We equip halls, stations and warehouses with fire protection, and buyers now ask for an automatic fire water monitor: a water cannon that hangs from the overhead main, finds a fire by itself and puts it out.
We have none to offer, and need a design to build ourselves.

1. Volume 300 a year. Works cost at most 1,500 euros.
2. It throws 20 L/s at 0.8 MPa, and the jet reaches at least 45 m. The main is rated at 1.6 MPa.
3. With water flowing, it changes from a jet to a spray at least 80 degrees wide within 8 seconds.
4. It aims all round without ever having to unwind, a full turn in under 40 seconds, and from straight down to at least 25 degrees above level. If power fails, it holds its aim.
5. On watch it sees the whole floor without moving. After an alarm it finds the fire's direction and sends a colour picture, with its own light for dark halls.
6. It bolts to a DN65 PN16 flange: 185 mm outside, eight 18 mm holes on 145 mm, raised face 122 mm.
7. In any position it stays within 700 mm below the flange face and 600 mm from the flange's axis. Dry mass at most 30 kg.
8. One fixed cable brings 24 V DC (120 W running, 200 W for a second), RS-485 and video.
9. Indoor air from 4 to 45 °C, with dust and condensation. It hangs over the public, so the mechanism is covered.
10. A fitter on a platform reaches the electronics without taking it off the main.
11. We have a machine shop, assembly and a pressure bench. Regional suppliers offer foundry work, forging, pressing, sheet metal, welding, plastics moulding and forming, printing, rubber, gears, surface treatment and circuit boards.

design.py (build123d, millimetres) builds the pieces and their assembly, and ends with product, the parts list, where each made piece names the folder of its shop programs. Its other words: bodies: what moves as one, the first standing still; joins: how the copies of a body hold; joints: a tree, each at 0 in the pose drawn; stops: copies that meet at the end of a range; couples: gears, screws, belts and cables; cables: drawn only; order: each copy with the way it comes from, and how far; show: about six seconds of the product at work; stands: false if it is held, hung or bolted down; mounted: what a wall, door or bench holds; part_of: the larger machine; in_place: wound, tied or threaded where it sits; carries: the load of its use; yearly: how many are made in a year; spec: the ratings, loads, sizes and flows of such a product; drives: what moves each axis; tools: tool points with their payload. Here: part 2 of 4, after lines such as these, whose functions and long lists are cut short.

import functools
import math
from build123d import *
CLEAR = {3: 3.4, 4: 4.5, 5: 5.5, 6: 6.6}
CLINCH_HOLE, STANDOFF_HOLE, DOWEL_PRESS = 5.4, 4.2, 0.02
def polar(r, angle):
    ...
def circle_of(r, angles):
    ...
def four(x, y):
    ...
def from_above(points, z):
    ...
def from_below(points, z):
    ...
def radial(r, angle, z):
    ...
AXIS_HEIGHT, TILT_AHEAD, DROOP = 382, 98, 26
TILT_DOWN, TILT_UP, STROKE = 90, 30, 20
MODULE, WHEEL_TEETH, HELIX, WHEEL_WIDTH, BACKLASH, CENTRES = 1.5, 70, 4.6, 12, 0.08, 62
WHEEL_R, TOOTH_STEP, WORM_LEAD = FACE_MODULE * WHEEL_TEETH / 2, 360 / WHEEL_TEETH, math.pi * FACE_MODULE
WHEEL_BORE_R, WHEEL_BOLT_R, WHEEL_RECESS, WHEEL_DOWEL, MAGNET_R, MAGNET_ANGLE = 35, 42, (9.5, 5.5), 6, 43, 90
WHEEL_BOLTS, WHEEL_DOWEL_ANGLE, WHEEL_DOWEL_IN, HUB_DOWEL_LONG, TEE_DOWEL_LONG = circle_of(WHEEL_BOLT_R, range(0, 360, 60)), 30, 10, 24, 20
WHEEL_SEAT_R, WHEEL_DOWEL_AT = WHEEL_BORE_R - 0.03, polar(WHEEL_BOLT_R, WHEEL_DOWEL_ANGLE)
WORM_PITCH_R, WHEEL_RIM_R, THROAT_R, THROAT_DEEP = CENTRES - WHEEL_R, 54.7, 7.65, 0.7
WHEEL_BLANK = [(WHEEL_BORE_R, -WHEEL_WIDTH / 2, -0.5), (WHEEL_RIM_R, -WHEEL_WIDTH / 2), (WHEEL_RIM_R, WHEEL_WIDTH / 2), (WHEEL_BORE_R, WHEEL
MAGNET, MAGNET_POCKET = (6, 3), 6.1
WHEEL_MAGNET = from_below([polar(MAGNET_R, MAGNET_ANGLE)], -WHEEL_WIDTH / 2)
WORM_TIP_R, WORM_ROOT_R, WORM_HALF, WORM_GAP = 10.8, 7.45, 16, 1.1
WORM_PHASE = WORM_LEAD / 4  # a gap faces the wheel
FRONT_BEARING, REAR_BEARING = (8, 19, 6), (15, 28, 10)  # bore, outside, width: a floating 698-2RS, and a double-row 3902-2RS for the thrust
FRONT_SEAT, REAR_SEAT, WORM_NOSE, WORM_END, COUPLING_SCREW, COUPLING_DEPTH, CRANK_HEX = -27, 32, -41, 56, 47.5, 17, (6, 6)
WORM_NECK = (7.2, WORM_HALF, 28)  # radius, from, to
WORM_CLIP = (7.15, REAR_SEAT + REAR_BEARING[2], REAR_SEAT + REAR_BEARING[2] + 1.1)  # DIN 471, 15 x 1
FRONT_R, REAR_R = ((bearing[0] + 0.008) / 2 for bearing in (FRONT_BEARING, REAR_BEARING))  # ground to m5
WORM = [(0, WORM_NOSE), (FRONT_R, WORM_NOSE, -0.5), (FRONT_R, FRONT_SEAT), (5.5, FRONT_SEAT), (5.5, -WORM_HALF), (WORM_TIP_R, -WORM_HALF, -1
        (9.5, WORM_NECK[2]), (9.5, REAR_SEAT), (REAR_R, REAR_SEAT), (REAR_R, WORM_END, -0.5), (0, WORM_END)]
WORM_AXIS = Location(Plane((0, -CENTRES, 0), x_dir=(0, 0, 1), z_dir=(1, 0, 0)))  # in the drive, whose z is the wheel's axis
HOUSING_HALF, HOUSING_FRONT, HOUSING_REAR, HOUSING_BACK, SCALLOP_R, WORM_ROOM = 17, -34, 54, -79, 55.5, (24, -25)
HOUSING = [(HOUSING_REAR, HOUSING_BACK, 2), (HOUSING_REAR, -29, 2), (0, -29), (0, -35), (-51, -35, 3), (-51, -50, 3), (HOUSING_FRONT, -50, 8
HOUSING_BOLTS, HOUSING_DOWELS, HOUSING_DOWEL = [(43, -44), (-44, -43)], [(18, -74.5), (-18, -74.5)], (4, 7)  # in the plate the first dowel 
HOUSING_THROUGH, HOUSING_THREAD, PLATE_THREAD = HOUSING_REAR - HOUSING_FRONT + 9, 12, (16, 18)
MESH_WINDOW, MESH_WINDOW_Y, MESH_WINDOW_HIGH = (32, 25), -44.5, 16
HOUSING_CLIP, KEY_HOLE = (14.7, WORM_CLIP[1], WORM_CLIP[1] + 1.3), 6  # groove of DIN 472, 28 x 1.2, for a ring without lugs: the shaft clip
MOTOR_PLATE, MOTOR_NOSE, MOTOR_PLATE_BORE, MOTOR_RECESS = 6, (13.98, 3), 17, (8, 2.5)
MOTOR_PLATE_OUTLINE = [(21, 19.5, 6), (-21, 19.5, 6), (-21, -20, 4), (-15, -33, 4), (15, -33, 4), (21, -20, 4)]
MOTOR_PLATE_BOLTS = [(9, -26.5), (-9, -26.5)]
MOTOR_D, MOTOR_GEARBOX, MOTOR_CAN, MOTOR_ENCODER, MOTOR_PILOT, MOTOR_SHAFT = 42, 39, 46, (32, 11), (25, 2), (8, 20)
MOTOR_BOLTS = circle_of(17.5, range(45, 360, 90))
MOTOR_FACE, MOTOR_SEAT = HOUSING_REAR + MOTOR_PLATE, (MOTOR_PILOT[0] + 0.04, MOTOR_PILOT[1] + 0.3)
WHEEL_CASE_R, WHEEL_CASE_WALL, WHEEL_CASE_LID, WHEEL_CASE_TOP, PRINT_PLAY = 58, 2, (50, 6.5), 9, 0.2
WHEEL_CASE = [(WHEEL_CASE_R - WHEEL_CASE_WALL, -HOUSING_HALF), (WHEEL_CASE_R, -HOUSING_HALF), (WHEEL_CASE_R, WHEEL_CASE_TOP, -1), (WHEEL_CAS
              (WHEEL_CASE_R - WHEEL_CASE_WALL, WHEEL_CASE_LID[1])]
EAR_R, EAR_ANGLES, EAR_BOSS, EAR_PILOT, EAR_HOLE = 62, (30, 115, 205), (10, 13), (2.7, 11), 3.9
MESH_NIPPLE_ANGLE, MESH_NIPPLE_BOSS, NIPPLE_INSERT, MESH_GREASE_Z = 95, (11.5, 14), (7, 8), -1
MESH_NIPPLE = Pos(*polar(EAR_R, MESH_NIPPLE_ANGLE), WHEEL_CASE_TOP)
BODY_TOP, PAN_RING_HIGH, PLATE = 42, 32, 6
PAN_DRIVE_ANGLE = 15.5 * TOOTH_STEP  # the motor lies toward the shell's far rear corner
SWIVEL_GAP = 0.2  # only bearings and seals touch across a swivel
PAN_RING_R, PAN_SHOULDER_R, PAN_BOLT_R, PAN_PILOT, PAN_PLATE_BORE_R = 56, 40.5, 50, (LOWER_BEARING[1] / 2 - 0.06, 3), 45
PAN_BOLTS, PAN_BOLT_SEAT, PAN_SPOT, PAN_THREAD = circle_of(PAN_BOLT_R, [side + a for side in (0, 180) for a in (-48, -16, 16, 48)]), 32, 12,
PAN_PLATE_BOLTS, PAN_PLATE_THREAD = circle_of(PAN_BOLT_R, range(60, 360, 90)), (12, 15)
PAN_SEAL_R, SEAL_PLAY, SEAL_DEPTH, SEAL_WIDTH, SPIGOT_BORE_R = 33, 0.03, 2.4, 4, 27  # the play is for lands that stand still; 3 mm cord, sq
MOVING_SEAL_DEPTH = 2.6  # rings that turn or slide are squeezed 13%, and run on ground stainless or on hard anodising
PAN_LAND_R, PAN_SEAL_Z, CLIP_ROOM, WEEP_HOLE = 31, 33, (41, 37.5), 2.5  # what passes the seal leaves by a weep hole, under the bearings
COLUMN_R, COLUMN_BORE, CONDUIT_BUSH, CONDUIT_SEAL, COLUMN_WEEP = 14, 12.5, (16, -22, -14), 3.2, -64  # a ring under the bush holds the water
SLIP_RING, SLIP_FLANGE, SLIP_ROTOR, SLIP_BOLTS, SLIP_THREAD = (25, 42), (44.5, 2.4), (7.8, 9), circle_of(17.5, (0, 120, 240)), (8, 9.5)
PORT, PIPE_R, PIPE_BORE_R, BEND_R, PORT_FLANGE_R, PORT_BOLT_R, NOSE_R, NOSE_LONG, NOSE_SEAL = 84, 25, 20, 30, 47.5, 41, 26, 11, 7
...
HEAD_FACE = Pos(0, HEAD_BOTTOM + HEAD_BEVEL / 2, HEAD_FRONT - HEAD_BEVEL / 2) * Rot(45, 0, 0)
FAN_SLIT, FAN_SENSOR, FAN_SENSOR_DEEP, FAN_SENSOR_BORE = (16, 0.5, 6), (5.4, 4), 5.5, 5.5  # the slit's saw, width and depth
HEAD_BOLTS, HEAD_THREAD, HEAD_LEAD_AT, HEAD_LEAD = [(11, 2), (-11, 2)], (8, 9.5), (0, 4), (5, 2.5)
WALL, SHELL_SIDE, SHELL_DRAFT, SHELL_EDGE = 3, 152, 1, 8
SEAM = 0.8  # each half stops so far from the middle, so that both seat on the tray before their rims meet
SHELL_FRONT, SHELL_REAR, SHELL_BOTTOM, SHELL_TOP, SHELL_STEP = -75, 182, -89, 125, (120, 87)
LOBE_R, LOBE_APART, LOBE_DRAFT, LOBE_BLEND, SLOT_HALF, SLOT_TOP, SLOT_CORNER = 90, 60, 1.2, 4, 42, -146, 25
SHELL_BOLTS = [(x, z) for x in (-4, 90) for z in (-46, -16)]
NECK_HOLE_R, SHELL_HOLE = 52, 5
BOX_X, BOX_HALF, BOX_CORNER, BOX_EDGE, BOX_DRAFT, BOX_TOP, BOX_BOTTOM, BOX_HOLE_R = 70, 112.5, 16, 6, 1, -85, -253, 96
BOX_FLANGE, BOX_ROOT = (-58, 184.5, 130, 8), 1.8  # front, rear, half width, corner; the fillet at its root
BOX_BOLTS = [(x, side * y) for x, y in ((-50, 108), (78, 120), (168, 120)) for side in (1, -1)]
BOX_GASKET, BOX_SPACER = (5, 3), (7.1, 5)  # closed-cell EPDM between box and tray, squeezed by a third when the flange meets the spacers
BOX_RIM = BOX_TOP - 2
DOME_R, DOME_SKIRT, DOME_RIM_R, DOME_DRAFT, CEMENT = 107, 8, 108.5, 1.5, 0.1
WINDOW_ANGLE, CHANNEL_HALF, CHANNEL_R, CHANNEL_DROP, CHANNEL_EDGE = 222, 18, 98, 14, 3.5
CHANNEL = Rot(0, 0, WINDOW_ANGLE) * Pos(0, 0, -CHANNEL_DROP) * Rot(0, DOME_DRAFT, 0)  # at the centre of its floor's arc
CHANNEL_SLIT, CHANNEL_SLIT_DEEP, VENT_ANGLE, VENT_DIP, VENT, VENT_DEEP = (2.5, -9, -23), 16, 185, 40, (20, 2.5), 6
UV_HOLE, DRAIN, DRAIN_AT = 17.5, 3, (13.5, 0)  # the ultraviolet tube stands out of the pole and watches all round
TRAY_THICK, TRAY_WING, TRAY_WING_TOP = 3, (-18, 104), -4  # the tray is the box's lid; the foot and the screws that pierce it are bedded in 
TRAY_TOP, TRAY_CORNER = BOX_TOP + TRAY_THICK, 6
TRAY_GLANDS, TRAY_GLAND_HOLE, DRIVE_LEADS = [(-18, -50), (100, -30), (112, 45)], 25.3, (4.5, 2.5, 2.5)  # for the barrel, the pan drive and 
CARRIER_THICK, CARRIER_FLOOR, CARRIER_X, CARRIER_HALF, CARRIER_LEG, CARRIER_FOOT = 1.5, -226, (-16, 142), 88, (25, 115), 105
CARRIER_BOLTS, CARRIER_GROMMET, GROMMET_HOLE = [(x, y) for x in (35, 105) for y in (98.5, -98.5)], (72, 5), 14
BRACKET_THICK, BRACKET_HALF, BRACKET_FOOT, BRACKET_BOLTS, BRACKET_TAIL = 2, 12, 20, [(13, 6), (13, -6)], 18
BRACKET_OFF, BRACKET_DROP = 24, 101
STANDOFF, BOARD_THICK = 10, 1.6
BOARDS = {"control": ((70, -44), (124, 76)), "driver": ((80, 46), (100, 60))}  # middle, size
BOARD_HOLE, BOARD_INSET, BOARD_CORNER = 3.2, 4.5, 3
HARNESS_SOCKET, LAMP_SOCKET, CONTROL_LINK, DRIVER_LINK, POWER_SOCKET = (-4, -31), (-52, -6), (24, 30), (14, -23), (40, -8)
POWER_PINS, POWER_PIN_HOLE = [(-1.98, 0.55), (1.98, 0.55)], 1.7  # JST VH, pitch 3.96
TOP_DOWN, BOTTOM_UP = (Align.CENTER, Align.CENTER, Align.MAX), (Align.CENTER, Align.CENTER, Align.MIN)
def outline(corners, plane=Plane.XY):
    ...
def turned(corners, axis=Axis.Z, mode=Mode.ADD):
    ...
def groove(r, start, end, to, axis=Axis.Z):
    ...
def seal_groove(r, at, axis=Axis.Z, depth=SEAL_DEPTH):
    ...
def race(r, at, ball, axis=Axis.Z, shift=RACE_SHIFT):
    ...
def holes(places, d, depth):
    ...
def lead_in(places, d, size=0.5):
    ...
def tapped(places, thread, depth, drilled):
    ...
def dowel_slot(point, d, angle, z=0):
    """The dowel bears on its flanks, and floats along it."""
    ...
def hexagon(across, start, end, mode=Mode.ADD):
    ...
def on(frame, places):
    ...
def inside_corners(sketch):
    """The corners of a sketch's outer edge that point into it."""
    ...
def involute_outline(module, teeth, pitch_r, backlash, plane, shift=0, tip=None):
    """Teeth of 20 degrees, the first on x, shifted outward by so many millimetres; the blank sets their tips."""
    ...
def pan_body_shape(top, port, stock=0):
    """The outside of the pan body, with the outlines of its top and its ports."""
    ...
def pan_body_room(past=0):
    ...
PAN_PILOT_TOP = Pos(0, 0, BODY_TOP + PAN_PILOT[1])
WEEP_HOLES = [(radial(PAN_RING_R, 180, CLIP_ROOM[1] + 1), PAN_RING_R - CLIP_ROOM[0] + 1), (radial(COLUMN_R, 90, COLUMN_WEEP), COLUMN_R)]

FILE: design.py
def make_pan_body():
    with BuildPart() as part:
        add(pan_body_shape([(PAN_RING_R, BODY_TOP), (PAN_PILOT[0], BODY_TOP), (PAN_PILOT[0], BODY_TOP + PAN_PILOT[1], -0.5), (0, BODY_TOP + PAN_PILOT[1])],
                           [(PORT_FLANGE_R, PORT), (NOSE_R - SEAL_PLAY, PORT), (NOSE_R - SEAL_PLAY, PORT + NOSE_LONG, -0.8), (0, PORT + NOSE_LONG)]))
        add(pan_body_room(1), mode=Mode.SUBTRACT)
        split(bisect_by=Plane.XY.offset(TRAY_TOP))
        holes([PAN_PILOT_TOP], 2 * CLIP_ROOM[0], BODY_TOP + PAN_PILOT[1] - CLIP_ROOM[1])
        lead_in([Pos(0, 0, CLIP_ROOM[1])], 2 * (PAN_LAND_R + SWIVEL_GAP), 0.8)
        holes([Pos(0, 0, BODY_TOP)], 2 * (PAN_LAND_R + SWIVEL_GAP), BODY_TOP - SOCKET_FLOOR)
        groove(PAN_LAND_R + MOVING_SEAL_DEPTH, PAN_SEAL_Z - SEAL_WIDTH / 2, PAN_SEAL_Z + SEAL_WIDTH / 2, PAN_LAND_R)
        holes(from_above(PAN_BOLTS, BODY_TOP), CLEAR[6], TOP_FLANGE)
        holes(from_above(PAN_BOLTS, PAN_BOLT_SEAT), PAN_SPOT, TOP_FLANGE)
        holes([Pos(0, 0, 0)], COLUMN_BORE, -TRAY_TOP)
        holes([Pos(0, 0, 0)], CONDUIT_BUSH[0], CONDUIT_SEAL - CONDUIT_BUSH[1])
        holes(from_below([(0, 0)], TRAY_TOP), CONDUIT_BUSH[0], CONDUIT_SEAL)
        tapped(from_below(SLIP_BOLTS, TRAY_TOP), 4, *SLIP_THREAD)
        for place, depth in WEEP_HOLES:
            holes([place], WEEP_HOLE, depth)
        for side, way in zip(SIDES, (1, -1)):
            seal_groove(NOSE_R, way * (PORT + NOSE_SEAL), Axis.Y)
            holes(on(side, from_above(PORT_BOLTS, PORT)), 6, PORT_FLANGE + 3)
        holes(from_below(FOOT_BOLTS, TRAY_TOP), 6, FOOT_SIZE[2] + 1)
    return part.part


def bend_pipe(r, past):
    with BuildPart() as part:
        x = BEND_PORTS[0][0]
        with BuildLine(Plane.XZ):
            Line((-x, -past), (-x, BEND_START))
            up = JernArc((-x, BEND_START), (0, 1), BEND_R, -90)
            down = JernArc((x, BEND_START), (0, 1), BEND_R, 90)
            Line(up @ 1, down @ 1)
            Line((x, BEND_START), (x, -past))
        with BuildSketch(Plane.XY.offset(-past)):
            with Locations((-x, 0)):
                Circle(r)
        sweep()
    return part.part


def bend_shape(face):
    """The outside of a return bend, with the outline of its flanges' faces."""
    with BuildPart() as flange:
        turned([*face, (PORT_FLANGE_R, BEND_FLANGE, 1.5), (33, BEND_FLANGE + 1.5), (28, BEND_SOCKET + 5), (0, BEND_SOCKET + 7)])
    with BuildPart() as part:
        add(bend_pipe(PIPE_R, -1))
        with Locations(*BEND_PORTS):
            add(flange.part)
    return part.part


def make_return_bend():
    with BuildPart() as part:
        add(bend_shape([(0, 0), (PORT_FLANGE_R, 0)]))
        add(bend_pipe(PIPE_BORE_R, 1), mode=Mode.SUBTRACT)
        lead_in(from_below(BEND_PORTS, 0), 2 * TILT_REGISTER[0], 0.8)
        holes(from_below(BEND_PORTS, 0), 2 * TILT_REGISTER[0], TILT_REGISTER[1])
        lead_in(from_below(BEND_PORTS, TILT_REGISTER[1]), 2 * NOSE_R, 0.8)
        holes(from_below(BEND_PORTS, 0), 2 * NOSE_R, BEND_SOCKET)
        holes(from_below(BEND_BOLTS, 0), CLEAR[6], BEND_SEAT)
        holes(from_below(BEND_BOLTS, BEND_SEAT), SPOT_FACE, BEND_R)
    return part.part


def tee_shape(far, near, outlet):
    """The outside of the tee, with the outlines of its three ends."""
    with BuildPart() as part:
        turned([*[(r, -y, *c) for r, y, *c in near[::-1]], (TEE_R, TEE_FACE - TEE_COLLAR - 1.7), *far], Axis.Y)
        turned([(0, 0), (TEE_NECK_R, 0), *outlet])
        extrude(outline(TEE_WEB, Plane.XZ.offset(TEE_COLLAR - TEE_FACE - 1)), 10, (0, -1, 0))
    return part.part


def tee_room(past):
    with BuildPart() as part:
        half = [(WATER_R + 3, 22), (PIPE_BORE_R, 52), (PIPE_BORE_R, PORT + NOSE_LONG + past), (0, PORT + NOSE_LONG + past)]
        turned([*[(r, -y) for r, y in half[::-1]], *half], Axis.Y)
        Cylinder(WATER_R, BARREL_AT + JOINT + past, align=BOTTOM_UP)
    return part.part


def make_outlet_tee():
    end, tip = BARREL_AT + JOINT, (0, PORT + NOSE_LONG)
    with BuildPart() as part:
        add(tee_shape([*TEE_SEAT, *TRUNNION, tip], [(TEE_R, TEE_SHOULDER), *TRUNNION, tip], [(TEE_NECK_R, BARREL_AT - 1), (JOINT_LAND_R - SEAL_PLAY, BARREL_AT - 1), *male_end(end)[1:], (0, end)]))
        add(tee_room(1), mode=Mode.SUBTRACT)
        for way in (1, -1):
            race(TILT_RACE_R, way * (PORT + TILT_ROW), TILT_BALL, Axis.Y)
            seal_groove(NOSE_R, way * (PORT + NOSE_SEAL), Axis.Y, MOVING_SEAL_DEPTH)
        for size in male_grooves(end):
            groove(*size, JOINT_LAND_R)
        tapped(on(TEE_WHEEL, from_below(WHEEL_BOLTS, WHEEL_WIDTH / 2)), 5, *TEE_THREAD)
        holes(on(TEE_WHEEL, from_below([WHEEL_DOWEL_AT], WHEEL_WIDTH / 2)), WHEEL_DOWEL - DOWEL_PRESS, TEE_THREAD[0])
    return part.part


# ---------------------------------------------------------------- worm drive


def throat_half(rise):
    """How far from the wheel's middle its teeth lie so much further out, as they wrap round the worm."""
    return math.sqrt((WORM_PITCH_R + rise) ** 2 - WORM_PITCH_R**2)


def make_worm_wheel():
    twist = math.degrees(math.tan(math.radians(HELIX)) / WHEEL_R)
    section = lambda z, rise=THROAT_DEEP: involute_outline(MODULE, WHEEL_TEETH, WHEEL_R, BACKLASH, Plane.XY.offset(z).rotated((0, 0, z * twist)), rise, WHEEL_RIM_R + 0.15)
    edge = throat_half(THROAT_DEEP)
    with BuildPart() as teeth:
        loft([section(-edge), section(0, 0), section(edge)], clean=False)
        for way in (-1, 1):
            loft([section(way * edge), section(way * (WHEEL_WIDTH / 2 + 0.2))], ruled=True, clean=False)
    with BuildPart() as part:
        turned(WHEEL_BLANK)
        Torus(CENTRES, THROAT_R, mode=Mode.SUBTRACT)
        holes(from_below(WHEEL_BOLTS, -WHEEL_WIDTH / 2), CLEAR[5], WHEEL_WIDTH)
        holes(from_below(WHEEL_BOLTS, -WHEEL_WIDTH / 2), *WHEEL_RECESS)
        extrude(dowel_slot(WHEEL_DOWEL_AT, WHEEL_DOWEL, WHEEL_DOWEL_ANGLE), WHEEL_WIDTH / 2, both=True, mode=Mode.SUBTRACT)
        holes(WHEEL_MAGNET, MAGNET_POCKET, MAGNET[1])
        holes([STRIKER_HOLE], STOP_PIN - DOWEL_PRESS, WHEEL_WIDTH)
        add(teeth.part, clean=False, mode=Mode.INTERSECT)
    return part.part


COUPLING_HOLE = radial(REAR_R, 0, COUPLING_SCREW)


def make_worm():
    top = WORM_TIP_R + 0.5
    flank = WORM_GAP / 2 + (top - WORM_ROOT_R) * math.tan(math.radians(20))
    with BuildPart() as gap:
        with BuildLine():
            path = Helix(WORM_LEAD, WORM_LEAD, WORM_ROOT_R)
        sweep(outline([(WORM_ROOT_R, -WORM_GAP / 2), (top, -flank), (top, flank), (WORM_ROOT_R, WORM_GAP / 2)], Plane.XZ), path, is_frenet=True)
    with BuildPart() as part:
        turned(WORM)
        groove(*WORM_NECK, top)
        for k in range(-5, 4):
            add(Pos(0, 0, WORM_PHASE + k * WORM_LEAD) * gap.part, mode=Mode.SUBTRACT)
        groove(*WORM_CLIP, top)
        holes([Pos(0, 0, WORM_END)], MOTOR_SHAFT[0], COUPLING_DEPTH)
        lead_in([Pos(0, 0, WORM_END)], MOTOR_SHAFT[0])
        holes([COUPLING_HOLE], 4, REAR_R)
        with BuildSketch(Plane.XY.offset(WORM_NOSE)):  # a hexagon for turning the drive on the bench
            Circle(FRONT_BEARING[0])
            RegularPolygon(CRANK_HEX[0] / 2, 6, major_radius=False, mode=Mode.SUBTRACT)
        extrude(amount=CRANK_HEX[1], mode=Mode.SUBTRACT)
    return part.part


def housing_outline():
    with BuildSketch() as sketch:
        add(outline(HOUSING))
        Circle(SCALLOP_R, mode=Mode.SUBTRACT)
    return sketch.sketch


def make_worm_housing():
    mouth = [WORM_AXIS * Pos(0, 0, HOUSING_REAR)]
    with BuildPart() as part:
        extrude(housing_outline(), HOUSING_HALF, both=True)
        holes(mouth, FRONT_BEARING[1], HOUSING_THROUGH)
        holes(mouth, WORM_ROOM[0], HOUSING_REAR - WORM_ROOM[1])
        holes(mouth, REAR_BEARING[1], HOUSING_REAR - REAR_SEAT)
        with BuildSketch():
            with Locations((0, MESH_WINDOW_Y)):
                SlotCenterToCenter(*MESH_WINDOW)
        extrude(amount=MESH_WINDOW_HIGH / 2, both=True, mode=Mode.SUBTRACT)
        lead_in(mouth, REAR_BEARING[1])
        holes([WORM_AXIS * Pos(0, 0, HOUSING_CLIP[2])], 2 * HOUSING_CLIP[0], HOUSING_CLIP[2] - HOUSING_CLIP[1])
        tapped(on(WORM_AXIS, from_above(MOTOR_PLATE_BOLTS, HOUSING_REAR)), 5, *PLATE_THREAD)
        holes([Pos(COUPLING_SCREW, -CENTRES, HOUSING_HALF)], KEY_HOLE, HOUSING_HALF)
        tapped(from_below(HOUSING_BOLTS, -HOUSING_HALF), 6, HOUSING_THREAD, 2 * HOUSING_HALF)
        holes(from_below(HOUSING_DOWELS, -HOUSING_HALF), HOUSING_DOWEL[0] - DOWEL_PRESS, HOUSING_DOWEL[1])
    return part.part


def make_wheel_case():
    ears = circle_of(EAR_R, EAR_ANGLES)
    with BuildPart() as part:
        turned(WHEEL_CASE)
        with Locations(*from_above(ears, -HOUSING_HALF)):
            Cylinder(EAR_BOSS[0] / 2, EAR_BOSS[1], align=BOTTOM_UP)
        with Locations(MESH_NIPPLE):
            Cylinder(MESH_NIPPLE_BOSS[0] / 2, MESH_NIPPLE_BOSS[1], align=TOP_DOWN)
        with BuildSketch():
            add(housing_outline())
            offset(amount=PRINT_PLAY)
        extrude(amount=HOUSING_HALF, both=True, mode=Mode.SUBTRACT)
        with Locations(WORM_AXIS):
            Cylinder(WORM_ROOM[0] / 2, 2 * HOUSING_REAR, mode=Mode.SUBTRACT)
        with Locations(*[Rot(0, 0, angle) * Pos(WHEEL_CASE_R, 0, -HOUSING_HALF) for angle in SWITCH_ANGLES]):
            Box(SWITCH_SIZE[0], SWITCH_SIZE[1] + 2 * PRINT_PLAY, SWITCH_SIZE[2] + PRINT_PLAY, align=BOTTOM_UP, mode=Mode.SUBTRACT)
        holes(from_below(ears, -HOUSING_HALF), *EAR_PILOT)
        holes([MESH_NIPPLE], NIPPLE_INSERT[0], MESH_NIPPLE_BOSS[1] - WHEEL_CASE_WALL)
        holes([radial(EAR_R, MESH_NIPPLE_ANGLE, MESH_GREASE_Z)], GREASE_HOLE, MESH_NIPPLE_BOSS[0])
    return part.part


def make_motor_plate():
    with BuildPart() as part:
        extrude(outline(MOTOR_PLATE_OUTLINE), MOTOR_PLATE)
        turned([(0, 0), (0, -MOTOR_NOSE[1]), (MOTOR_NOSE[0], -MOTOR_NOSE[1], -0.5), (MOTOR_NOSE[0], 0)])
        face = [Pos(0, 0, MOTOR_PLATE)]
        holes(face, MOTOR_PLATE_BORE, MOTOR_PLATE + MOTOR_NOSE[1])
        holes(face, *MOTOR_SEAT)
        lead_in(face, MOTOR_SEAT[0])
        holes(from_above(MOTOR_BOLTS, MOTOR_PLATE), CLEAR[4], MOTOR_PLATE)
        holes(from_above(MOTOR_BOLTS, MOTOR_RECESS[1]), MOTOR_RECESS[0], MOTOR_PLATE)
        holes(from_above(MOTOR_PLATE_BOLTS, MOTOR_PLATE), CLEAR[5], MOTOR_PLATE)
    return part.part


def switch_bolts(angles):
    return [polar(r, a) for a in angles for r in SWITCH_BOLT_RS]


def drive_plate_outline(turn):
    with BuildSketch() as sketch:
        Circle(DRIVE_PLATE_R)
        add(outline(DRIVE_PAD), rotation=turn)
        for angles, size in ((SWITCH_ANGLES, SWITCH_TAB), (EAR_ANGLES, (EAR_R + EAR_BOSS[0] / 2, EAR_BOSS[0]))):
            with Locations(*[Rot(0, 0, turn + angle) for angle in angles]):
                RectangleRounded(*size, 3, align=(Align.MIN, Align.CENTER))
    return sketch.sketch


def housing_slot(turn):
    return Rot(0, 0, turn) * dowel_slot(HOUSING_DOWELS[1], HOUSING_DOWEL[0], 0)


def drive_holes(turn):
    for points, d in ((HOUSING_BOLTS, CLEAR[6]), (HOUSING_DOWELS[:1], HOUSING_DOWEL[0]), (switch_bolts(SWITCH_ANGLES), 3), (circle_of(EAR_R, EAR_ANGLES), EAR_HOLE)):
        holes(on(Rot(0, 0, turn), from_above(points, 0)), d, PLATE)
    extrude(housing_slot(turn), -PLATE, mode=Mode.SUBTRACT)


def make_pan_plate():
    with BuildPart() as part:
        extrude(drive_plate_outline(PAN_DRIVE_ANGLE), PLATE, (0, 0, -1))
        holes([Pos(0, 0, 0)], 2 * PAN_PLATE_BORE_R, PLATE)
        holes(from_above(PAN_PLATE_BOLTS, 0), CLEAR[6], PLATE)
        drive_holes(PAN_DRIVE_ANGLE)
    return part.part


def make_tilt_plate():
    with BuildPart() as part:
        extrude(drive_plate_outline(TILT_DRIVE_ANGLE), PLATE, (0, 0, -1))
        holes([Pos(0, 0, 0)], 2 * TILT_RING_R, PLATE)
        holes(from_above(PORT_BOLTS, 0), 6, PLATE)
        holes(from_above(TILT_STOPS, 0), STOP_PIN - DOWEL_PRESS, PLATE)
        holes(from_below([(TILT_AHEAD, 0)], -PLATE), *PORT_RELIEF)
        drive_holes(TILT_DRIVE_ANGLE)
    return part.part


def make_backing_ring():
    with BuildPart() as part:
        with BuildSketch():
            Circle(PORT_FLANGE_R)
            Circle(TILT_RING_R + 0.3, mode=Mode.SUBTRACT)
        extrude(amount=PLATE)
        holes(from_above(PORT_BOLTS, PLATE), 6, PLATE)
    return part.part


# ---------------------------------------------------------------- barrel and nozzle


def make_barrel():
    with BuildPart() as part:
        turned(BARREL_OUTLINE)
        groove(*SOCKET_RELIEF, G2_R - 1)
        for size in male_grooves(BARREL_LONG):
            groove(*size, JOINT_LAND_R)
    return part.part


def make_stream_shaper():
    with BuildPart() as part:
        turned(SHAPER)
        groove(*SOCKET_RELIEF, G2_R - 1)
        for size in male_grooves(SHAPER_LONG):
            groove(*size, JOINT_LAND_R)
        with BuildSketch():  # spanner flats
            Circle(SHAPER_FLATS)
            RegularPolygon(SHAPER_FLATS / 2, 6, major_radius=False, mode=Mode.SUBTRACT)
        extrude(amount=SHAPER_LONG, mode=Mode.SUBTRACT)
    return part.part


def make_vane():
    """Two of these slot together into a cross."""
    with BuildPart() as part:
        with BuildSketch():
            Rectangle(2 * VANE_R - 0.3, VANE_LONG)
            Rectangle(VANE_THICK + 0.2, VANE_LONG, align=(Align.CENTER, Align.MIN), mode=Mode.SUBTRACT)
        extrude(amount=VANE_THICK / 2, both=True)
    return part.part


SPIDER_KEY_HOLE, SPIDER_KEY_SEAT = radial(CLAMP_SEAT_R, SPIDER_KEY_ANGLE, JOINT + SPIDER_THICK / 2), radial(SPIDER_R, SPIDER_KEY_ANGLE, SPIDER_THICK / 2)


def make_nozzle_body():
    with BuildPart() as part:
        turned(NOZZLE)
        groove(*SOCKET_RELIEF, G2_R - 1)
        seal_groove(GUIDE_R, NOZZLE_SEAL, depth=MOVING_SEAL_DEPTH)
        for z in GUIDE_BANDS:
            groove(GUIDE_BAND[0], z, z + GUIDE_BAND[2] + 0.2, GUIDE_R)
        holes([SPIDER_KEY_HOLE], 5, CLAMP_SEAT_R - SPIDER_KEY_TIP)
    return part.part


def spider_windows():
    with BuildSketch() as windows:
        Circle(WATER_R)
        Circle(SPIDER_HUB_R, mode=Mode.SUBTRACT)
        with PolarLocations(0, 3):
            Rectangle(SPIDER_R, SPOKE, align=(Align.MIN, Align.CENTER), mode=Mode.SUBTRACT)
        fillet(windows.vertices(), SPOKE_FILLET)
    return windows.sketch


def make_spider():
    with BuildPart() as part:
        turned(SPIDER)
        extrude(spider_windows(), SPIDER_THICK, (0, 0, 1), mode=Mode.SUBTRACT)
        holes([Pos(0, 0, SPIDER_THICK)], 10, SPIDER_THICK)
        holes([SPIDER_KEY_SEAT], *SPIDER_KEY)
    return part.part


def make_baffle_stem():
    with BuildPart() as part:
        turned(STEM)
        for size in STEM_RELIEFS:
            groove(*size, 6)
    return part.part


def make_baffle():
    with BuildPart() as part:
        turned(BAFFLE)
        tapped(from_below([(0, 0)], 0), 10, *BAFFLE_THREAD)
        holes(from_above(PIN_SPANNER, BAFFLE_LONG), *PIN_HOLE)
    return part.part

POST_HOLE = radial(SLEEVE_R, 0, POST_AT - SLEEVE_AT)


def make_pattern_sleeve():
    with BuildPart() as part:
        turned(SLEEVE)
        groove(*SLEEVE_RELIEF, MOUTH_THREAD_R + 1)
        holes([POST_HOLE], POST_SPOT, SLEEVE_R - POST_SEAT)
        holes([POST_HOLE], POST_PIN[0], SLEEVE_R - GUIDE_R + 2)
        holes([SLEEVE_PORT], 5, SLEEVE_R - GUIDE_R + 2)
    return part.part


def make_nozzle_mouth():
    with BuildPart() as part:
        turned(MOUTH)
        groove(*MOUTH_RELIEF, MOUTH_THREAD_R - 1)
        with BuildSketch(Plane.XY.offset(TEETH_TOP)):
            with PolarLocations(sum(TEETH_RS) / 2, FOG_TEETH):
                Rectangle(TEETH_RS[1] - TEETH_RS[0] + 2, FOG_SLOT[0])
        extrude(amount=-FOG_SLOT[1], mode=Mode.SUBTRACT)
    return part.part


def make_bumper():
    wide, deep = BUMPER_GROOVE
    with BuildPart() as flute:
        with BuildSketch(Plane.XY.offset(-BUMPER_LIP - 1)):
            with Locations((BUMPER_RS[0], 0)):
                RectangleRounded(2 * deep, wide + 1, 1.2)
        with BuildSketch(Plane.XY.offset(BUMPER_PARTING - 2)):
            with Locations((BUMPER_RS[1], 0)):
                RectangleRounded(2 * deep, wide, 1.2)
        loft(ruled=True)
    with BuildPart() as part:
        turned(BUMPER)
        with PolarLocations(0, BUMPER_RIBS, 180 / BUMPER_RIBS):
            add(flute.part, mode=Mode.SUBTRACT)
    return part.part


def collar_outline():
    with BuildSketch() as sketch:
        Circle(CLAMP_R)
        for angle, (reach, half) in ((0, TOP_LUG), (180, PINCH_LUG), (CAMERA_ANGLE, CAMERA_PAD), (90, LOCATOR_ARM)):
            with Locations(Rot(0, 0, angle)):
                RectangleRounded(reach, 2 * half, 1.5, align=(Align.MIN, Align.CENTER))
        fillet(inside_corners(sketch), CLAMP_FILLET)
    return sketch.sketch


PINCH_HOLE = Pos(PINCH_AT, -PINCH_LUG[1], CLAMP_THICK / 2) * Rot(90, 0, 0)
LOCATOR_SEAT = Pos(0, LOCATOR_OFF, 0) * Rot(0, 0, 90)


def make_collar():
    with BuildPart() as part:
        extrude(collar_outline(), CLAMP_THICK)
        holes([Pos(0, 0, CLAMP_THICK)], 2 * CLAMP_SEAT_R, CLAMP_THICK)
        lead_in(from_below([(0, 0)], 0), 2 * CLAMP_SEAT_R)
        Box(2 * PINCH_LUG[0], CLAMP_SLIT, CLAMP_THICK, align=(Align.MAX, Align.CENTER, Align.MIN), mode=Mode.SUBTRACT)
        holes([PINCH_HOLE], CLEAR[5], PINCH_LUG[1])
        holes([PINCH_HOLE], 5, 2 * PINCH_LUG[1])
        holes(from_below(ACTUATOR_BOLTS, 0), CLEAR[5], CLAMP_THICK)
        holes(from_below(ACTUATOR_DOWELS, 0), ACTUATOR_DOWEL[0] - DOWEL_PRESS, CLAMP_THICK)
        holes(on(Rot(0, 0, CAMERA_ANGLE), from_below(LUG_BOLTS, 0)), 4, CLAMP_THICK)
        holes(on(LOCATOR_SEAT, from_below(BLOCK_BOLTS, 0)), CLEAR[4], CLAMP_THICK)
        holes(on(LOCATOR_SEAT, from_below([(0, 0)], 0)), SENSOR_HOLE, CLAMP_THICK)
    return part.part


# ---------------------------------------------------------------- sleeve actuator


def actuator_plate_outline():
    with BuildSketch() as sketch:
        with Locations((CASE_MID, 0)):
            RectangleRounded(*CASE_SIZE, CASE_CORNER)
        with Locations((TONGUE[0], 0)):
            RectangleRounded(CASE_MID - TONGUE[0], 2 * TONGUE[1], 3, align=(Align.MIN, Align.CENTER))
        fillet(inside_corners(sketch), 3.5)
    return sketch.sketch


def actuator_slot():
    return dowel_slot(ACTUATOR_DOWELS[1], ACTUATOR_DOWEL[0], 90, ACTUATOR_PLATE)


SMALL_MOTOR_BOLTS = [(MOTOR_UP + x, y) for x, y in SMALL_BOLTS]
TONGUE_HOLE = Pos(TONGUE_SCREW, -TONGUE[1], ACTUATOR_PLATE / 2) * Rot(90, 0, 0)


def make_actuator_plate():
    with BuildPart() as part:
        extrude(actuator_plate_outline(), ACTUATOR_PLATE)
        through = lambda points, d: holes(from_above(points, ACTUATOR_PLATE), d, ACTUATOR_PLATE)
        through([(SCREW_UP, 0)], FLANGED_BEARING[1])
        through([(MOTOR_UP, 0)], SMALL_SEAT[0])
        holes(from_above([(MOTOR_UP, 0)], ACTUATOR_PLATE), SMALL_SEAT[1], SMALL_RECESS)
        lead_in(from_above([(SCREW_UP, 0)], ACTUATOR_PLATE) + from_below([(SCREW_UP, 0)], 0), FLANGED_BEARING[1], 0.3)
        through(SMALL_MOTOR_BOLTS + CASE_BOLTS, CLEAR[3])
        through(ACTUATOR_BOLTS, 5)
        through(ACTUATOR_DOWELS[:1], ACTUATOR_DOWEL[0])
        extrude(actuator_slot(), -ACTUATOR_PLATE, mode=Mode.SUBTRACT)
        through([WIRE_AT], WIRE_HOLE)
        tapped([TONGUE_HOLE], 3, *TONGUE_THREAD)
    return part.part


def case_section(inset, z=0):
    with BuildSketch(Plane.XY.offset(z)) as sketch:
        with Locations((CASE_MID, 0)):
            SlotCenterToCenter(MOTOR_UP - SCREW_UP, 2 * (CASE_R - inset))
    return sketch.sketch


def partition(long, mode):
    with Locations((PARTITION, 0)):
        Box(CASE_WALL, 2 * CASE_R - CASE_WALL, long, align=(Align.MIN, Align.CENTER, Align.MIN), mode=mode)


POST_IN_HOOD = POST_AT - ACTUATOR_AT - ACTUATOR_PLATE


def hood_shape(flange):
    """Hood and screw guard as one, with a flange so high."""
    with BuildPart() as rooms:
        extrude(case_section(CASE_WALL), HOOD_LONG - CASE_WALL)
        fillet(rooms.faces().sort_by(Axis.Z)[-1].edges(), HOOD_NOSE - CASE_WALL - 1)
        partition(HOOD_LONG, Mode.SUBTRACT)
    with BuildPart() as part:
        extrude(case_section(0, CASE_PAD[1]), HOOD_LONG - CASE_PAD[1])
        fillet(part.faces().sort_by(Axis.Z)[-1].edges(), HOOD_NOSE - 1)
        with BuildSketch(Plane.XY.offset(CASE_PAD[1])):
            with Locations((CASE_MID, 0)):
                RectangleRounded(CASE_SIZE[0] + 0.6, CASE_SIZE[1], CASE_CORNER)
        extrude(amount=flange - CASE_PAD[1])
        with Locations(*CASE_BOLTS):
            Cylinder(CASE_PAD[0] / 2, CASE_PAD[1], align=BOTTOM_UP)
        add(rooms.part, mode=Mode.SUBTRACT)
        with BuildSketch(Plane.YZ):  # the post's slot
            SlotCenterToCenter(2 * (POST_IN_HOOD + STROKE + 0.5), POST_SLOT, rotation=90)
        extrude(amount=SCREW_UP, mode=Mode.SUBTRACT)
        holes(from_below(CASE_BOLTS, 0), CLEAR[3], flange)
    return part.part


def make_actuator_hood():
    """It laps over the screw guard's flange, and draws off forward above the bumper."""
    with BuildPart() as guard:
        with Locations((SCREW_UP, 0)):
            Cylinder(CASE_R + PRINT_PLAY, HOOD_LONG, align=BOTTOM_UP)
            Box(*CASE_SIZE, HOOD_LAP, align=BOTTOM_UP)
        split(bisect_by=Plane.YZ.offset(SCREW_UP), keep=Keep.BOTTOM)
    with BuildPart() as part:
        add(hood_shape(HOOD_FLANGE))
        add(guard.part, mode=Mode.SUBTRACT)
    return part.part


def make_screw_guard():
    with BuildPart() as part:
        add(hood_shape(HOOD_LAP))
        split(bisect_by=Plane.YZ.offset(SCREW_UP - PRINT_PLAY), keep=Keep.BOTTOM)
        holes([Pos(SCREW_UP - 2 * DRAIN, 0, HOOD_LONG)], DRAIN, HOOD_NOSE)  # drains it when the barrel points down
    return part.part


def make_case_gasket():
    with BuildPart() as part:
        extrude(case_section(0), CASE_GASKET)
        extrude(case_section(CASE_WALL), CASE_GASKET, mode=Mode.SUBTRACT)
        partition(CASE_GASKET, Mode.ADD)
    return part.part


def make_gear_cover():
    floor = CASE_WALL - COVER_DEEP
    with BuildPart() as part:
        with BuildSketch(Plane.XY.offset(-COVER_DEEP)):
            with Locations((CASE_MID, 0)):
                RectangleRounded(*CASE_SIZE, CASE_CORNER)
        extrude(amount=COVER_DEEP - CASE_PAD[1])
        fillet(part.faces().sort_by(Axis.Z)[0].edges(), 3)
        with Locations(*CASE_BOLTS):
            Cylinder(CASE_PAD[0] / 2, CASE_PAD[1], align=TOP_DOWN)
        with Locations((COVER_BOSS_UP, 0, -COVER_DEEP)):
            Cylinder(*COVER_BOSS, align=TOP_DOWN)
        extrude(case_section(CASE_WALL), floor, mode=Mode.SUBTRACT)
        holes([Pos(COVER_BOSS_UP, 0, 0)], 2 * (COVER_BOSS[0] - CASE_WALL), COVER_BOSS[1] - floor)
        with Locations((*WIRE_AT, floor)):
            Cylinder(WIRE_TUNNEL / 2, -floor - CASE_PAD[1], align=BOTTOM_UP)
            Cylinder(GROMMET_ROOM[0] / 2 + CASE_WALL, GROMMET_ROOM[1] + CASE_WALL, align=BOTTOM_UP)
        holes(from_below([WIRE_AT], floor), *GROMMET_ROOM)
        holes(from_below([WIRE_AT], floor), WIRE_HOLE, COVER_DEEP)
        holes(from_above([WIRE_AT], floor), LEAD_HOLE, CASE_WALL)
        holes(from_above(CASE_BOLTS, 0), 4, 8)  # for heat-set inserts
    return part.part


GEAR_SCREW_HOLE = radial(GEAR_HUB[0], GEAR_SCREW_ANGLE, GEAR_WIDTH + GEAR_HUB[1] / 2)


def make_spur_gear():
    with BuildPart() as part:
        turned(GEAR_BLANK)
        with BuildSketch():
            Circle(GEAR_TEETH * GEAR_MODULE)
            add(involute_outline(GEAR_MODULE, GEAR_TEETH, GEAR_TEETH * GEAR_MODULE / 2, BACKLASH, Plane.XY), mode=Mode.SUBTRACT)
        extrude(amount=GEAR_WIDTH, mode=Mode.SUBTRACT)
        holes([GEAR_SCREW_HOLE], 3, GEAR_HUB[0])
    return part.part


def shaft_flat(r, deep, start, long, angle):
    with Locations(Rot(0, 0, angle) * Pos(r - deep, 0, start)):
        Box(r, 2 * r, long, align=(Align.MIN, Align.CENTER, Align.MIN), mode=Mode.SUBTRACT)


LEAD_FLAT = 7


def make_lead_screw():
    with BuildPart() as part:
        turned(LEAD_SCREW)
        for size in LEAD_GROOVES:
            groove(*size, 4.5)
        shaft_flat(SMALL_SHAFT[0] / 2, SHAFT_FLAT, LEAD_TAIL, LEAD_FLAT, -GEAR_SCREW_ANGLE)
    return part.part


POST_NUT = radial(POST_HEX / 2, 90, SCREW_UP - POST_SEAT)


def make_drive_post():
    with BuildPart() as part:
        turned(POST)
        hexagon(POST_HEX, 0, POST_TOP - POST_SEAT)
        holes([POST_NUT], 8, POST_HEX)
    return part.part


# ---------------------------------------------------------------- camera and locators


def make_camera_tube():
    with BuildPart() as part:
        turned(CAMERA_TUBE)
        groove(*CAMERA_RELIEF, CAMERA_BORE_R)
        holes([SLED_KEY], 3, CAMERA_R - SLED_R)
    return part.part


def make_camera_lug():
    with BuildPart() as part:
        with BuildSketch():
            add(outline(LUG))
            Circle(NOZZLE_R + 0.6, mode=Mode.SUBTRACT)
            with Locations((CAMERA_OFF, 0)):
                Circle(CAMERA_R, mode=Mode.SUBTRACT)
            with Locations(*LUG_BOLTS):
                Circle(CLEAR[4] / 2, mode=Mode.SUBTRACT)
        extrude(amount=LUG_THICK)
    return part.part


def make_camera_cap():
    with BuildPart() as part:
        turned(CAP)
        for size in (CAP_SEAL, CAP_RELIEF):
            groove(*size, CAP_LAND_R)
        holes(from_below(PIN_SPANNER, 0), *PIN_HOLE)
    return part.part


def make_camera_sled():
    with BuildPart() as part:
        with BuildSketch():
            Circle(SLED_R)
            Circle(SLED_R - SLED_WALL, mode=Mode.SUBTRACT)
        extrude(amount=GLASS_AT - SLED_AT)
        back, front = (z - SLED_AT for z in BULKHEAD)
        with BuildSketch(Plane.XY.offset(back)):
            Circle(SLED_R - 1)
            Circle(LENS_D / 2 + 0.5, mode=Mode.SUBTRACT)
        extrude(amount=front - back)
        with Locations(*on(MODULE_LEVEL, from_above(MODULE_BOLTS, back))):
            Cylinder(MODULE_BOSS[0] / 2, MODULE_BOSS[1], align=TOP_DOWN)
        holes(on(MODULE_LEVEL, from_below(MODULE_BOLTS, back - MODULE_BOSS[1])), MODULE_PILOT, MODULE_BOSS[1])
        with Locations((-SLED_R, 0, GLASS_AT - SLED_AT)):
            Box(4 * SLED_WALL, *SLED_KEYWAY, align=TOP_DOWN, mode=Mode.SUBTRACT)
    return part.part


def make_slit_block():
    with BuildPart() as part:
        with BuildSketch():
            RectangleRounded(*BLOCK_SIZE[:2], BLOCK_CORNER)
        extrude(amount=BLOCK_SIZE[2])
        rear = from_below([(0, 0)], 0)
        holes(rear, SENSOR_THREAD[0], SENSOR_IN + 2)
        holes(rear, SENSOR_THREAD[0] - SENSOR_THREAD[1], BLOCK_SIZE[2] - BLOCK_FRONT)
        with BuildSketch(Plane.XY.offset(BLOCK_SIZE[2])):
            SlotOverall(*SLIT)
        extrude(amount=-BLOCK_FRONT, mode=Mode.SUBTRACT)
        tapped(from_below(BLOCK_BOLTS, 0), 4, *BLOCK_THREAD)
    return part.part


def make_lamp_plate():
    """The lamp's holes lie at the origin, the barrel locator's beside them."""
    with BuildPart() as part:
        with BuildSketch():
            with Locations((0, LAMP_OFF / 2)):
                RectangleRounded(LAMP_PLATE[0], LAMP_OFF + LAMP_PLATE[1], 3)
        extrude(amount=PLATE)
        for y in (0, LAMP_OFF):
            holes(on(Pos(0, y, 0), from_above(BLOCK_BOLTS, PLATE)), CLEAR[4], PLATE)
            holes(from_above([(0, y)], PLATE), SENSOR_HOLE, PLATE)
    return part.part


def make_locator_head():
    saw, wide, deep = FAN_SLIT
    with BuildPart() as part:
        extrude(outline(HEAD, Plane.YZ), HEAD_WIDE / 2, both=True)
        with Locations(HEAD_FACE * Pos(0, 0, saw / 2 - deep) * Rot(0, 90, 0)):
            Cylinder(saw / 2, wide, mode=Mode.SUBTRACT)
        holes([HEAD_FACE * Pos(0, 0, -FAN_SENSOR_DEEP)], FAN_SENSOR_BORE, HEAD_BEVEL)
        holes(from_below([HEAD_LEAD_AT], HEAD_BACK), *HEAD_LEAD)
        tapped(from_below(HEAD_BOLTS, HEAD_BACK), 3, *HEAD_THREAD)
    return part.part


# ---------------------------------------------------------------- shells


def shell_section(y, inset):
    g = (SHELL_SIDE - y) * math.tan(math.radians(SHELL_DRAFT)) - inset
    (step_x, step_z), front, rear, bottom, top = SHELL_STEP, SHELL_FRONT - g, SHELL_REAR + g, SHELL_BOTTOM - g, SHELL_TOP + g
    return outline([(front, bottom, 10 + g), (rear, bottom, 10 + g), (rear, step_z + g, 22 + g), (step_x + g, step_z + g, 7 - g), (step_x + g, top, 18 + g), (front, top, 12 + g)], Plane.XZ.offset(y))


@functools.cache
def shell_shape(inset, start):
    """The near half of the upper shell as a solid: a stepped box with a lobe round the tilt axis."""
    with BuildPart() as part:
        loft([shell_section(start, inset), shell_section(SHELL_SIDE - inset, inset)], ruled=True)
        fillet(part.faces().sort_by(Axis.Y)[0].edges(), SHELL_EDGE - inset)
        r = LOBE_R - inset
        with BuildSketch():
            with BuildLine():
                Polyline((r - TILT_AHEAD, -LOBE_APART), (r - TILT_AHEAD + (LOBE_APART - start) * math.tan(math.radians(LOBE_DRAFT)), -start), (-TILT_AHEAD, -start), (-TILT_AHEAD, -LOBE_APART - r))
                CenterArc((-TILT_AHEAD, -LOBE_APART), r, 270, 90)
            make_face()
        revolve(axis=Axis((-TILT_AHEAD, 0, 0), (0, 1, 0)))
        fillet([e for e in part.edges(Select.NEW) if (e @ 0.5).Y < -start - 1], LOBE_BLEND + inset)
    return part.part


SLOT_FRONT, OPENING_TOP, OPENING_CORNER = -TILT_AHEAD - LOBE_R - 25, TRAY_TOP + 0.5, 9
UPPER_SLOT, LOWER_SLOT = ([(SLOT_FRONT, -SLOT_HALF, 9), (x, -SLOT_HALF, r), (x, SLOT_HALF, r), (SLOT_FRONT, SLOT_HALF, 9)] for x, r in ((SLOT_TOP, SLOT_CORNER), (BOX_FLANGE[0] + 10, 9)))
BOTTOM_OPENING = [(BOX_FLANGE[0] - 1, -BOX_FLANGE[2] - 1, OPENING_CORNER), (BOX_FLANGE[1] + 15, -BOX_FLANGE[2] - 1, OPENING_CORNER), (BOX_FLANGE[1] + 15, BOX_FLANGE[2] + 1, OPENING_CORNER),
                  (BOX_FLANGE[0] - 1, BOX_FLANGE[2] + 1, OPENING_CORNER)]
SHELL_HOLES = [Pos(x, -SHELL_SIDE, z) * Rot(90, 0, 0) for x, z in SHELL_BOLTS]


@functools.cache
def make_near_shell():
    with BuildPart() as part:
        add(shell_shape(0, SEAM))
        add(shell_shape(WALL, -2), mode=Mode.SUBTRACT)
        extrude(outline(UPPER_SLOT), LOBE_R + 10, (0, 0, 1), mode=Mode.SUBTRACT)
        extrude(outline(LOWER_SLOT), LOBE_R + 10, (0, 0, -1), mode=Mode.SUBTRACT)
        extrude(outline(BOTTOM_OPENING, Plane.XY.offset(OPENING_TOP)), 20, (0, 0, -1), mode=Mode.SUBTRACT)
        holes([Pos(0, 0, SHELL_TOP + 5)], 2 * NECK_HOLE_R, 12)
        holes(SHELL_HOLES, SHELL_HOLE, WALL + 1)
    return part.part


def make_far_shell():
    with BuildPart() as part:
        mirror(make_near_shell(), Plane.XZ)
    return part.part


def box_section(inset, z=0):
    with BuildSketch(Plane.XY.offset(z)) as sketch:
        with Locations((BOX_X, 0)):
            RectangleRounded(2 * (BOX_HALF - inset), 2 * (BOX_HALF - inset), BOX_CORNER - inset)
    return sketch.sketch


def box_shape(inset):
    with BuildPart() as part:
        extrude(box_section(inset, BOX_RIM), BOX_BOTTOM - BOX_RIM + inset, taper=BOX_DRAFT)
        fillet(part.faces().sort_by(Axis.Z)[0].edges(), BOX_EDGE - inset)
    return part.part


def box_flange_outline(z=0):
    front, rear, half, corner = BOX_FLANGE
    return outline([(front, -half, corner), (rear, -half, corner), (rear, half, corner), (front, half, corner)], Plane.XY.offset(z))


def make_lower_box():
    with BuildPart() as part:
        add(box_shape(0))
        extrude(box_flange_outline(BOX_RIM), WALL, (0, 0, -1))
        fillet([e for e in part.edges(Select.NEW) if (e @ 0.5).Z < BOX_RIM - 1], BOX_ROOT)
        add(box_shape(WALL), mode=Mode.SUBTRACT)
        holes(from_below([(BOX_X, 0)], BOX_BOTTOM), 2 * BOX_HOLE_R, WALL + 1)
        holes(from_above(BOX_BOLTS, BOX_RIM), SHELL_HOLE, WALL)
    return part.part


def make_box_gasket():
    wide, thick = BOX_GASKET
    with BuildPart() as part:
        extrude(box_section(WALL - wide), thick)
        extrude(box_section(WALL), thick, mode=Mode.SUBTRACT)
    return part.part


def dome_shape(inset):
    """A half sphere on a short skirt, with the channel that the locator looks down."""
    r, floor, slope, far = DOME_R - inset, CHANNEL_R - inset, math.tan(math.radians(DOME_DRAFT)), 1.2 * DOME_R
    with BuildPart() as channel:
        with BuildSketch(Plane.XZ):
            with BuildLine():
                Polyline((floor, 0), (floor, far), (far, far), (far, -far), (0, -far), (0, -floor))
                CenterArc((0, 0), floor, 270, 90)
            make_face()
        extrude(amount=far, both=True)
        half = CHANNEL_HALF + inset
        sides = [(way * (half - z * slope), z) for way, z in ((1, -far), (1, far), (-1, far), (-1, -far))]
        extrude(outline(sides, Plane.YZ), far, both=True, mode=Mode.INTERSECT)
    with BuildPart() as part:
        with BuildSketch(Plane.XZ):
            with BuildLine():
                Polyline((r, 0), (r + DOME_SKIRT * slope, DOME_SKIRT), (0, DOME_SKIRT), (0, -r))
                CenterArc((0, 0), r, 270, 90)
            make_face()
        revolve(axis=Axis.Z)
        add(CHANNEL * channel.part, mode=Mode.SUBTRACT)
        lips = [e for e in part.edges(Select.NEW) if e.geom_type != GeomType.LINE and abs(Plane(CHANNEL).to_local_coords(e @ 0.5).Y) > half / 2]
        fillet(lips, CHANNEL_EDGE - inset)
    return part.part


WINDOW_PLANE = Plane(CHANNEL * radial(DOME_R, 0, CHANNEL_DROP) * Rot(0, 0, 90))  # x across, y up
VENT_PLANE = Plane(Rot(0, 0, VENT_ANGLE) * Rot(0, 90 + VENT_DIP, 0) * Pos(0, 0, DOME_R))


def make_dome():
    with BuildPart() as part:
        add(dome_shape(0))
        with Locations((0, 0, DOME_SKIRT)):
            Cylinder(DOME_RIM_R, WALL, align=TOP_DOWN)
        add(dome_shape(WALL), mode=Mode.SUBTRACT)
        wide, top, bottom = CHANNEL_SLIT
        with BuildSketch(WINDOW_PLANE):
            with Locations((0, (top + bottom) / 2)):
                SlotOverall(top - bottom, wide, rotation=90)
        extrude(amount=-CHANNEL_SLIT_DEEP, mode=Mode.SUBTRACT)
        with BuildSketch(VENT_PLANE):
            SlotOverall(*VENT)
        extrude(amount=-VENT_DEEP, mode=Mode.SUBTRACT)
        for points, d in ((HEAD_BOLTS, CLEAR[3]), ([HEAD_LEAD_AT], HEAD_LEAD[0])):
            holes(on(Location(WINDOW_PLANE), from_above(points, HEAD_BACK)), d, WALL + 1)
        for point, d in (((0, 0), UV_HOLE), (DRAIN_AT, DRAIN)):
            holes(from_below([point], -DOME_R), d, 2 * WALL)
    return part.part


# ---------------------------------------------------------------- frame


def strip(path, thick, plane):
    """The section of a bent sheet: path runs along its middle, and the inside radius is one thickness."""
    with BuildSketch(plane) as sketch:
        with BuildLine():
            FilletPolyline(*path, radius=1.5 * thick)
        trace(line_width=thick)
    return sketch.sketch


TRAY_WING_Y = SHELL_SIDE - WALL
TRAY_CLINCH = [Pos(x, way * (TRAY_WING_Y - TRAY_THICK), z) * Rot(90 * way, 0, 0) for way in (-1, 1) for x, z in SHELL_BOLTS] + from_above(CARRIER_BOLTS, TRAY_TOP)
TRAY_HOLES = [(TRAY_GLANDS, TRAY_GLAND_HOLE), (FOOT_BOLTS, CLEAR[6]), (SLIP_BOLTS, CLEAR[4]), ([(0, 0)], COLUMN_BORE + 0.5), (BOX_BOLTS, BOX_SPACER[0])]


def make_tray():
    y, z = TRAY_WING_Y - TRAY_THICK / 2, BOX_TOP + TRAY_THICK / 2
    with BuildPart() as part:
        extrude(strip([(-y, TRAY_WING_TOP), (-y, z), (y, z), (y, TRAY_WING_TOP)], TRAY_THICK, Plane.YZ.offset(TRAY_WING[0])), TRAY_WING[1] - TRAY_WING[0], (1, 0, 0))
        fillet(part.edges().group_by(Axis.Z)[-1].filter_by(Axis.Y), TRAY_CORNER)
        extrude(box_flange_outline(BOX_TOP), TRAY_THICK, (0, 0, 1))
        for points, d in TRAY_HOLES:
            holes(from_above(points, TRAY_TOP), d, TRAY_THICK)
        holes(TRAY_CLINCH, CLINCH_HOLE, TRAY_THICK)
    return part.part


def board_bolts(name):
    return four(*(size / 2 - BOARD_INSET for size in BOARDS[name][1]))


STANDOFFS = [(BOARDS[name][0][0] + x, BOARDS[name][0][1] + y) for name in BOARDS for x, y in board_bolts(name)]
BRACKET_PLACE, UV_SEAT = Pos(BOX_X + BRACKET_OFF, 0, CARRIER_FLOOR), Pos(-BRACKET_OFF, 0, -BRACKET_DROP) * Rot(180, 0, 0)
BRACKET_HOLES = on(BRACKET_PLACE, from_above(BRACKET_BOLTS, CARRIER_THICK))


def carrier_floor():
    with BuildSketch() as sketch:
        with Locations((sum(CARRIER_X) / 2, 0)):
            RectangleRounded(CARRIER_X[1] - CARRIER_X[0], 2 * (CARRIER_HALF - 5), 5)
    return sketch.sketch


def make_carrier():
    low, high = CARRIER_FLOOR + CARRIER_THICK / 2, BOX_TOP - CARRIER_THICK / 2
    half = [(CARRIER_HALF, low), (CARRIER_HALF, high), (CARRIER_FOOT, high)]
    with BuildPart() as part:
        extrude(strip([(-y, z) for y, z in half[::-1]] + half, CARRIER_THICK, Plane.YZ.offset(CARRIER_LEG[0])), CARRIER_LEG[1] - CARRIER_LEG[0], (1, 0, 0))
        extrude(Pos(0, 0, CARRIER_FLOOR) * carrier_floor(), CARRIER_THICK)
        holes(from_above(CARRIER_BOLTS, BOX_TOP) + BRACKET_HOLES, CLEAR[4], CARRIER_THICK)
        holes(from_below(STANDOFFS, CARRIER_FLOOR), STANDOFF_HOLE, CARRIER_THICK)
        holes(from_below([CARRIER_GROMMET], CARRIER_FLOOR), GROMMET_HOLE, CARRIER_THICK)
    return part.part


def make_ultraviolet_bracket():
    top, toe = -BRACKET_THICK / 2, BRACKET_THICK / 2 - BRACKET_DROP
    with BuildPart() as part:
        extrude(strip([(BRACKET_FOOT, top), (0, top), (0, toe), (-BRACKET_OFF - BRACKET_TAIL, toe)], BRACKET_THICK, Plane.XZ), BRACKET_HALF, (0, 1, 0), both=True)
        holes(from_above(BRACKET_BOLTS, 0), CLINCH_HOLE, BRACKET_THICK)
        holes(on(UV_SEAT, from_above(BLOCK_BOLTS, 0)), CLEAR[4], BRACKET_THICK)
        holes([UV_SEAT], SENSOR_HOLE, BRACKET_THICK)
    return part.part


def board(name):
    with BuildPart() as part:
        with BuildSketch():
            RectangleRounded(*BOARDS[name][1], BOARD_CORNER)
            with Locations(*board_bolts(name)):
                Circle(BOARD_HOLE / 2, mode=Mode.SUBTRACT)
        extrude(amount=BOARD_THICK)
    return part.part


def make_control_board():
    return board("control")


def make_driver_board():
    with BuildPart() as part:
        add(board("driver"))
        holes(from_above([(POWER_SOCKET[0] + x, POWER_SOCKET[1] + y) for x, y in POWER_PINS], BOARD_THICK), POWER_PIN_HOLE, BOARD_THICK)
    return part.part


# ---------------------------------------------------------------- bought parts


def rod(*steps, bore=0):
    """Round steps along z: (diameter, from, to)."""
    with BuildPart() as part:
        for d, start, end in steps:
            with Locations((0, 0, start)):
                Cylinder(d / 2, end - start, align=BOTTOM_UP)
        if bore:
            Cylinder(bore / 2, 400, mode=Mode.SUBTRACT)
    return part.part


def screw(d, long, head, key):
    with BuildPart() as part:
        turned([(0, -long), (d / 2, -long, -0.4), (d / 2, 0), *head, (0, head[-1][1])])
        hexagon(key, head[-1][1] / 2, head[-1][1], Mode.SUBTRACT)
    return part.part


@functools.cache
def make_cap_screw(d, long):
    r, key = {3: (2.75, 2.5), 4: (3.5, 3), 5: (4.25, 4), 6: (5, 5)}[d]
    return screw(d, long, [(r, 0), (r, d, -d / 10)], key)


@functools.cache
def make_button_screw(d, long):
    r, high, key = {3: (2.85, 1.65, 2), 4: (3.8, 2.2, 2.5)}[d]
    return screw(d, long, [(r, 0), (r, 0.3), (0.8 * r, 0.65 * high), (0.45 * r, high)], key)


@functools.cache
def make_tapping_screw(d, long):
    r, high = {2.2: (2.1, 1.8), 3.5: (3.3, 2.9)}[d]
    with BuildPart() as part:
        turned([(0, -long), (d / 10, -long), (d / 2, 0.8 * d - long), (d / 2, 0), (r, 0), (r, high, -r / 3), (0, high)])
    return part.part


@functools.cache
def make_set_screw(d, long):
    with BuildPart() as part:
        turned([(0, -long), (d / 2, -long, -0.4), (d / 2, 0), (0, 0)])
        hexagon(d / 2, -0.4 * long, 0, Mode.SUBTRACT)
    return part.part


def make_nut(d, across, high, collar=0):
    with BuildPart() as part:
        hexagon(across, 0, high)
        if collar:
            add(rod((across - 1, high, high + collar)))
        Cylinder(d / 2, 40, mode=Mode.SUBTRACT)
    return part.part


def make_o_ring(bore, cord):
    with BuildPart() as part:
        Torus((bore + cord) / 2, cord / 2)
    return part.part


def make_ball(d):
    with BuildPart() as part:
        Sphere(d / 2)
    return part.part


def make_circlip(inside, outside, thick, lug=0):
    with BuildPart() as part:
        Cylinder(outside / 2, thick, align=BOTTOM_UP)
        if lug:
            with BuildSketch():
                Circle(inside / 2 + lug)
                Rectangle(outside, inside / 5 + 2 * lug, align=(Align.MIN, Align.CENTER), mode=Mode.INTERSECT)
            extrude(amount=thick)
        Cylinder(inside / 2, 10, mode=Mode.SUBTRACT)
        Box(outside, inside / 5, 10, align=(Align.MIN, Align.CENTER, Align.CENTER), mode=Mode.SUBTRACT)
    return part.part


def make_bearing_rings(bore, outside, wide, flange=0, thick=0):
    """The outer ring is drawn with the balls and the seals, which lie below its faces."""
    split_at, rim = (bore + share * (outside - bore) for share in (0.55 if flange else 0.32, 0.75))
    with BuildPart() as outer:
        add(rod((outside, 0, wide), *[(flange, 0, thick)] * bool(flange), bore=split_at + 0.4))
        holes([Pos(0, 0, wide), Rot(180, 0, 0)], rim, 0.3)
    return rod((split_at, 0, wide), bore=bore), outer.part


def make_grease_nipple():
    with BuildPart() as part:
        turned([(0, -5), (3, -5), (3, 0), (2.2, 0), (2.2, 5.5), (3.2, 7, 1), (3.2, 8.5, 1), (1.5, 10), (0, 10)])
        hexagon(7, 0, 3)
    return part.part


def make_gland():
    with BuildPart() as part:
        turned([(0, -8), (6, -8), (6, 5.5), (8.3, 5.5), (8.3, 22, -2), (0, 22)])
        hexagon(15, 0, 3.5)
        Cylinder(3.25, 60, mode=Mode.SUBTRACT)
    return part.part


def make_grommet(hole, sheet, bore, lip=2, thick=1.5):
    return rod((hole, 0, sheet), (hole + 2 * lip, -thick, 0), (hole + 2 * lip, sheet, sheet + thick), bore=bore)
